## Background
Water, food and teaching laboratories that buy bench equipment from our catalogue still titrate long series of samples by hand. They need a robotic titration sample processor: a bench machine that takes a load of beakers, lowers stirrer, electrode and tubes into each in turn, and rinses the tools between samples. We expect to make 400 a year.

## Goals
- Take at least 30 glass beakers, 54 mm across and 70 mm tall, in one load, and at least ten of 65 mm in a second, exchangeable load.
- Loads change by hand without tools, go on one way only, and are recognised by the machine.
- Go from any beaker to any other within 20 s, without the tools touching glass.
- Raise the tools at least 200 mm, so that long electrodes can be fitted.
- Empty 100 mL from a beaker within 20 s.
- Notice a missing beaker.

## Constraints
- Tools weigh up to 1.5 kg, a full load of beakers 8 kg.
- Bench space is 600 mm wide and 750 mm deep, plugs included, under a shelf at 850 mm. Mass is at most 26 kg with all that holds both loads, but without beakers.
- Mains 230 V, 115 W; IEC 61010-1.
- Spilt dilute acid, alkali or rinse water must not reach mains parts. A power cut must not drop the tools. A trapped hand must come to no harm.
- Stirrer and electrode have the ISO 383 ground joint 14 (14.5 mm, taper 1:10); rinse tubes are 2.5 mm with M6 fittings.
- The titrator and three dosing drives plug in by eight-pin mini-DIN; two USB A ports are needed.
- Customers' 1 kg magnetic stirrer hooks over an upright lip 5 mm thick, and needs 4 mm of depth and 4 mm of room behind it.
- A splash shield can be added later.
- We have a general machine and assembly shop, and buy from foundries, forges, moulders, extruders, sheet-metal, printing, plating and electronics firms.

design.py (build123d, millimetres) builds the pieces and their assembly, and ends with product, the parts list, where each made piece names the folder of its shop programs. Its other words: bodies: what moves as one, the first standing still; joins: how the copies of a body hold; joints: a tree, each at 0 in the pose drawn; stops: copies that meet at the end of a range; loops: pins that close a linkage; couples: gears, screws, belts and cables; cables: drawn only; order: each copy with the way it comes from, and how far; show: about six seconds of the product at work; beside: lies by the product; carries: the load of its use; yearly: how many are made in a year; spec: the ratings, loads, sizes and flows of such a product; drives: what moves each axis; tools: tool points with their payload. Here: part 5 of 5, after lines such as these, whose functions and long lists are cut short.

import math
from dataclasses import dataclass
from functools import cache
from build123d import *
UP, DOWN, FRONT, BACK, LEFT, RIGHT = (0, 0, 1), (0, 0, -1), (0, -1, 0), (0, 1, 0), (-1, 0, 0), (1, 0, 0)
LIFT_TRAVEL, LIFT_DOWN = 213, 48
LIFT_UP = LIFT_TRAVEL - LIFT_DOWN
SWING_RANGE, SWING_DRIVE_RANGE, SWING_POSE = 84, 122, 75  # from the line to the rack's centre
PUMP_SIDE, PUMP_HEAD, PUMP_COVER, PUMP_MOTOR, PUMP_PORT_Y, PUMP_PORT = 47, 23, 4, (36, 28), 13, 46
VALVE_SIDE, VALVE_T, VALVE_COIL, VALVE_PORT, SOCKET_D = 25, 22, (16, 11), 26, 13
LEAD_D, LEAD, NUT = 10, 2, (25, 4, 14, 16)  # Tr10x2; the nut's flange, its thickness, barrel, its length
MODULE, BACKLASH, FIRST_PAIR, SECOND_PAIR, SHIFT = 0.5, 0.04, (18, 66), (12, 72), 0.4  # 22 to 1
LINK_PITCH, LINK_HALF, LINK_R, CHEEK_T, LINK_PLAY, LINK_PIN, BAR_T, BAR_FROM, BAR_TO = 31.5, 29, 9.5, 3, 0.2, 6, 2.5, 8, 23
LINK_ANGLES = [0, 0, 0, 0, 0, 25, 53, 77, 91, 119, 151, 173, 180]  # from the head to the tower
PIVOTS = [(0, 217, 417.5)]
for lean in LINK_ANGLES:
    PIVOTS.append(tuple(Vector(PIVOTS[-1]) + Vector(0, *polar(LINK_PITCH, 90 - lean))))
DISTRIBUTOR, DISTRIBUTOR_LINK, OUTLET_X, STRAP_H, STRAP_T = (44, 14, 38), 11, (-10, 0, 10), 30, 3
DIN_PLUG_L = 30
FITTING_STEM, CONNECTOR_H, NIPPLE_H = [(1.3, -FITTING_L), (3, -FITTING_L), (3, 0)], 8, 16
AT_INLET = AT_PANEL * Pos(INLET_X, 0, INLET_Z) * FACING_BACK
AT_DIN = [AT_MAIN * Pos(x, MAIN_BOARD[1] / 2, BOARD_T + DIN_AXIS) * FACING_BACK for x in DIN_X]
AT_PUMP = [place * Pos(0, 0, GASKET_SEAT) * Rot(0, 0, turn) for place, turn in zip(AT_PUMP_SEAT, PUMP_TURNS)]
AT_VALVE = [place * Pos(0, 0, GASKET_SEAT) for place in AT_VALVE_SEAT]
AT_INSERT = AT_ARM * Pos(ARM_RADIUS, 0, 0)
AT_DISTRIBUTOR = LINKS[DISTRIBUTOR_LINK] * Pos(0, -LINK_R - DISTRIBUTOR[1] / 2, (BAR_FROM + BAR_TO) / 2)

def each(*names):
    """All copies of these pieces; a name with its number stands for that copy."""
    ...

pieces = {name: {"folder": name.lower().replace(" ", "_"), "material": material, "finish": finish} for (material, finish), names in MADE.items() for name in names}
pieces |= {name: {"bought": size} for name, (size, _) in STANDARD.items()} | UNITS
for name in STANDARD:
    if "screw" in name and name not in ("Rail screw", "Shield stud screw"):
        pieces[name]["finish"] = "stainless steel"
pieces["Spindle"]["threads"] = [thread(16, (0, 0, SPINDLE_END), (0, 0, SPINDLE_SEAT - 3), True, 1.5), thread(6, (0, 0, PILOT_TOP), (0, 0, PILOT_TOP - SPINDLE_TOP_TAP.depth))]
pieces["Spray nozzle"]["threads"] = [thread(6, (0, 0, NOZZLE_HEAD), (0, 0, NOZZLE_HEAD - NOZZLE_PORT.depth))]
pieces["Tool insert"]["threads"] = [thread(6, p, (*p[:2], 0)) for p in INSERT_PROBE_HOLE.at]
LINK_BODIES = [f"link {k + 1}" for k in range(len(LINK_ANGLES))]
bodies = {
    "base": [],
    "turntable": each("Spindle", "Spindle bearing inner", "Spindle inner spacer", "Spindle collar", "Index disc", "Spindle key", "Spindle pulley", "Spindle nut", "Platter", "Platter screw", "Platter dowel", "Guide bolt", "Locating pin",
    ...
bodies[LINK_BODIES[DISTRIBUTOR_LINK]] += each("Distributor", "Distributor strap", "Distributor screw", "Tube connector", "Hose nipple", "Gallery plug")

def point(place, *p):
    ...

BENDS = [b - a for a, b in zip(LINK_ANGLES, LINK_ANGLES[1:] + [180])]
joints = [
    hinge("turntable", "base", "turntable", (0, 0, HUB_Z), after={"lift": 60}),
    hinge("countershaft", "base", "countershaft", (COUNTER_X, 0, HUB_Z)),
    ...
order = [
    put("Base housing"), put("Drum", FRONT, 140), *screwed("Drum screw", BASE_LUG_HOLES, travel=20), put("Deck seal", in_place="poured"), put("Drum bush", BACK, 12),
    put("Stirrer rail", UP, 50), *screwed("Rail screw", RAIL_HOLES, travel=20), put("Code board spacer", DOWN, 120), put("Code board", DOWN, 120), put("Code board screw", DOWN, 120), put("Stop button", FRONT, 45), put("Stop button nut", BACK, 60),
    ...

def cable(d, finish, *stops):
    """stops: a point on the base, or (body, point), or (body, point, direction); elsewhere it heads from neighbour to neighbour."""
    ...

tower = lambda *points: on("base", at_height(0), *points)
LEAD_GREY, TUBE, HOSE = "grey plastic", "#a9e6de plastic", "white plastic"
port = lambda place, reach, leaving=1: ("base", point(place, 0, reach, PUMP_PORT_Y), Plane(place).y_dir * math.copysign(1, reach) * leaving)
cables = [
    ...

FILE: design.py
    cable(6, HOSE, port(AT_VALVE[0], VALVE_PORT), port(AT_PUMP[0], -PUMP_PORT, -1)),
    cable(6, HOSE, port(AT_VALVE[1], -VALVE_PORT), port(AT_PUMP[1], -PUMP_PORT, -1)),
    cable(6, HOSE, port(AT_PUMP[0], PUMP_PORT), *tower((10, 80, 489), (20, 91, 526), (53, 98, 528), (66, 101, 497), (40, 101, 474), (2, 100, 497)),  # a full turn gives as the link moves
          (LINK_BODIES[DISTRIBUTOR_LINK], point(AT_DISTRIBUTOR, 0, 0, DISTRIBUTOR[2] / 2 + NIPPLE_H), -Plane(AT_DISTRIBUTOR).z_dir)),
    cable(6.5, "#b9b9bc plastic", ("base", point(AT_INLET, 0, 5, 45), BACK), (-50, 480, 42), (-8, 640, 42), (-45, 722, 39), (-150, 770, 30), (-235, 757, 22)),
    cable(3, "#3a3a3c plastic", ("base", point(AT_DIN[0], 0, 0, DIN_PLUG_L), BACK), (60, 385, 8), (220, 330, 1.5), (335, 186, 1.5), (388, 190, 1.5), (376, 156, 1.5), (326, 136, 1.5), (316, 168, 5), (332, 160, 6),
          (327, 112, 4), (302, 54, 1.5), (276, 62, 1.5), (284, 134, 1.5), (268, 150, 1.5), (268, 70, 1.5), (255, -10, 1.5)),
]


def joined(how, *pairs):
    """Every copy of the first name to the first copy of the second."""
    return [[copy, each(holder)[0], how] for name, holder in pairs for copy in each(name)]


def chain_pose(lift):
    """The chain rolls along its own curve by half the lift; two joints of the bow are left to close it."""
    def lean(k):
        at = min(max(k + lift / (2 * LINK_PITCH), 0), len(LINK_ANGLES) - 1)
        return LINK_ANGLES[int(at)] + BENDS[int(at)] * (at % 1)
    return {f"chain {k + 1}": round(lean(k + 1) - lean(k) - bend, 1) for k, bend in enumerate(BENDS) if k not in (4, 8)}


def stroke(start, end, seconds, steps=5):
    heights = [start + (end - start) * (k + 1) / steps for k in range(steps)]
    return [{"move": {"lift": h, **chain_pose(h)}, "seconds": seconds / steps, "steady": True} for h in heights]


product = {
    "name": "Robotic sample processor with swing head",
    "yearly": 400,
    "pieces": pieces,
    "bodies": bodies,
    "joins": [*joined("solder", ("Bus socket", "Main board"), ("USB socket", "Main board")),
              *joined("glue", ("Code magnet", "Magnet holder"), ("Spare magnet", "Spare tray"), ("Sensor window", "Tower nose"), ("Deck seal", "Base housing"), ("Deck seal", "Drum"),
                      ("Tower seal", "Base housing"), ("Tower seal", "Foot plate")),
              *joined("snap", ("Stirrer sleeve", "Tool insert")), *joined("tie", ("Cable tie", "Motor plate")),
              *joined("press", ("Guide bolt", "Platter"), ("Locating pin", "Platter"), ("Platter dowel", "Spindle"), ("Tower dowel", "Base housing"), ("Guide bush", "Carriage"), ("Screw bearing inner", "Lead screw"), ("Screw bearing outer", "Top plate"),
                      ("Pinion bush-1", "Head plate"), ("Pinion bush-2", "Motor plate"), ("Drive pin", "Swing shaft"), ("Idler wheel", "Pinion shaft"), ("Flag pin", "Swing wheel"), ("Head standoff", "Head plate"),
                      ("Foot nut", "Floor plate"), ("Main board standoff", "Floor plate"), ("Inlet nut", "Connector panel"), ("Panel earth stud", "Connector panel"), ("Rear panel nut", "Rear panel")),
              # These go on and off by hand: plugs hold by their contacts, the stirrer by its taper, the nozzles by their O-rings, paddle, buffers and rubber bushes by their stretch
              *joined("press", ("Mains plug", "Mains inlet"), ("Controller plug", "Bus socket"), ("Tower plug", "Tower socket"), ("Stirrer plug", "Stirrer socket"), ("Stirrer", "Stirrer sleeve"),
                      ("Nozzle ring", "Tool insert"), *((f"Nozzle ring-{k}", f"Spray nozzle-{k}") for k in (1, 2, 3)),
                      ("Stirring paddle", "Stirrer shaft"), ("Cable bush", "Base housing"), ("Lead bush", "Foot plate"), ("Drum bush", "Drum"), *((f"Buffer-{k + 1}", f"Guide rod-{k % 2 + 1}") for k in range(4)))],
    "joints": joints,
    "stops": [{"joint": "lift", "at": -LIFT_DOWN, "between": ["Guide bush-1", "Buffer-1"]}, {"joint": "lift", "at": LIFT_UP, "between": ["Guide bush-3", "Buffer-3"]}],
    "loops": [{"between": ["lift", LINK_BODIES[0]], "at": list(PIVOTS[0]), "axis": list(RIGHT)}],

    "couples": [{"follows": "countershaft", "drive": "turntable", "between": ["Small slow pulley-1", "Spindle pulley-1"], "belt": "Slow belt-1"},
                {"follows": "turntable rotor", "drive": "countershaft", "between": ["Motor pulley-1", "Large fast pulley-1"], "belt": "Fast belt-1"},
                {"follows": "lift rotor", "drive": "lift", "ratio": -360 / LEAD, "between": ["Lead screw-1", "Lead nut-1"]},
                {"follows": "pinion shaft", "drive": "swing", "ratio": -SECOND_PAIR[1] / SECOND_PAIR[0], "between": ["Pinion shaft-1", "Swing wheel-1"]},
                {"follows": "swing rotor", "drive": "pinion shaft", "ratio": -FIRST_PAIR[1] / FIRST_PAIR[0], "between": ["Motor pinion-1", "Idler wheel-1"]}],
    "drives": [{"joint": "turntable", "by": ["Turntable motor-1", "Turntable motor shaft-1"], "rated": 3, "peak": 5, "speed": 20},
               {"joint": "lift", "by": ["Lift motor-1", "Lead screw-1"], "rated": 120, "peak": 200, "speed": 25},
               {"joint": "swing", "by": ["Swing motor-1", "Swing motor shaft-1"], "rated": 1, "peak": 1.8, "speed": 55},
               {"joint": "stirrer", "by": ["Stirrer-1", "Stirrer shaft-1"], "rated": 0.004, "peak": 0.01, "speed": 12000}],
    "tools": [{"on": "Tool insert-1", "at": point(AT_INSERT, 0, 0, 0), "payload_kg": 1.5}],
    "carries": [{"on": ["Rack floor-1"], "newtons": 80}, {"on": ["Tool insert-1"], "newtons": 15}],
    "beside": ["Spare tray-1"],
    "cables": cables,
    "order": order,
    "show": [*stroke(0, 150, 1.5), {"move": {"turntable": 54, "swing": -SWING_POSE}, "seconds": 1.4},
             {"move": {"turntable": 90, "swing": 0}, "seconds": 1.2}, *stroke(150, -25, 1.5), {"move": {"stirrer": 1440}, "seconds": 0.8, "steady": True}],
    "spec": {"grams": 23000, "volts": 230, "watts": 115},
}
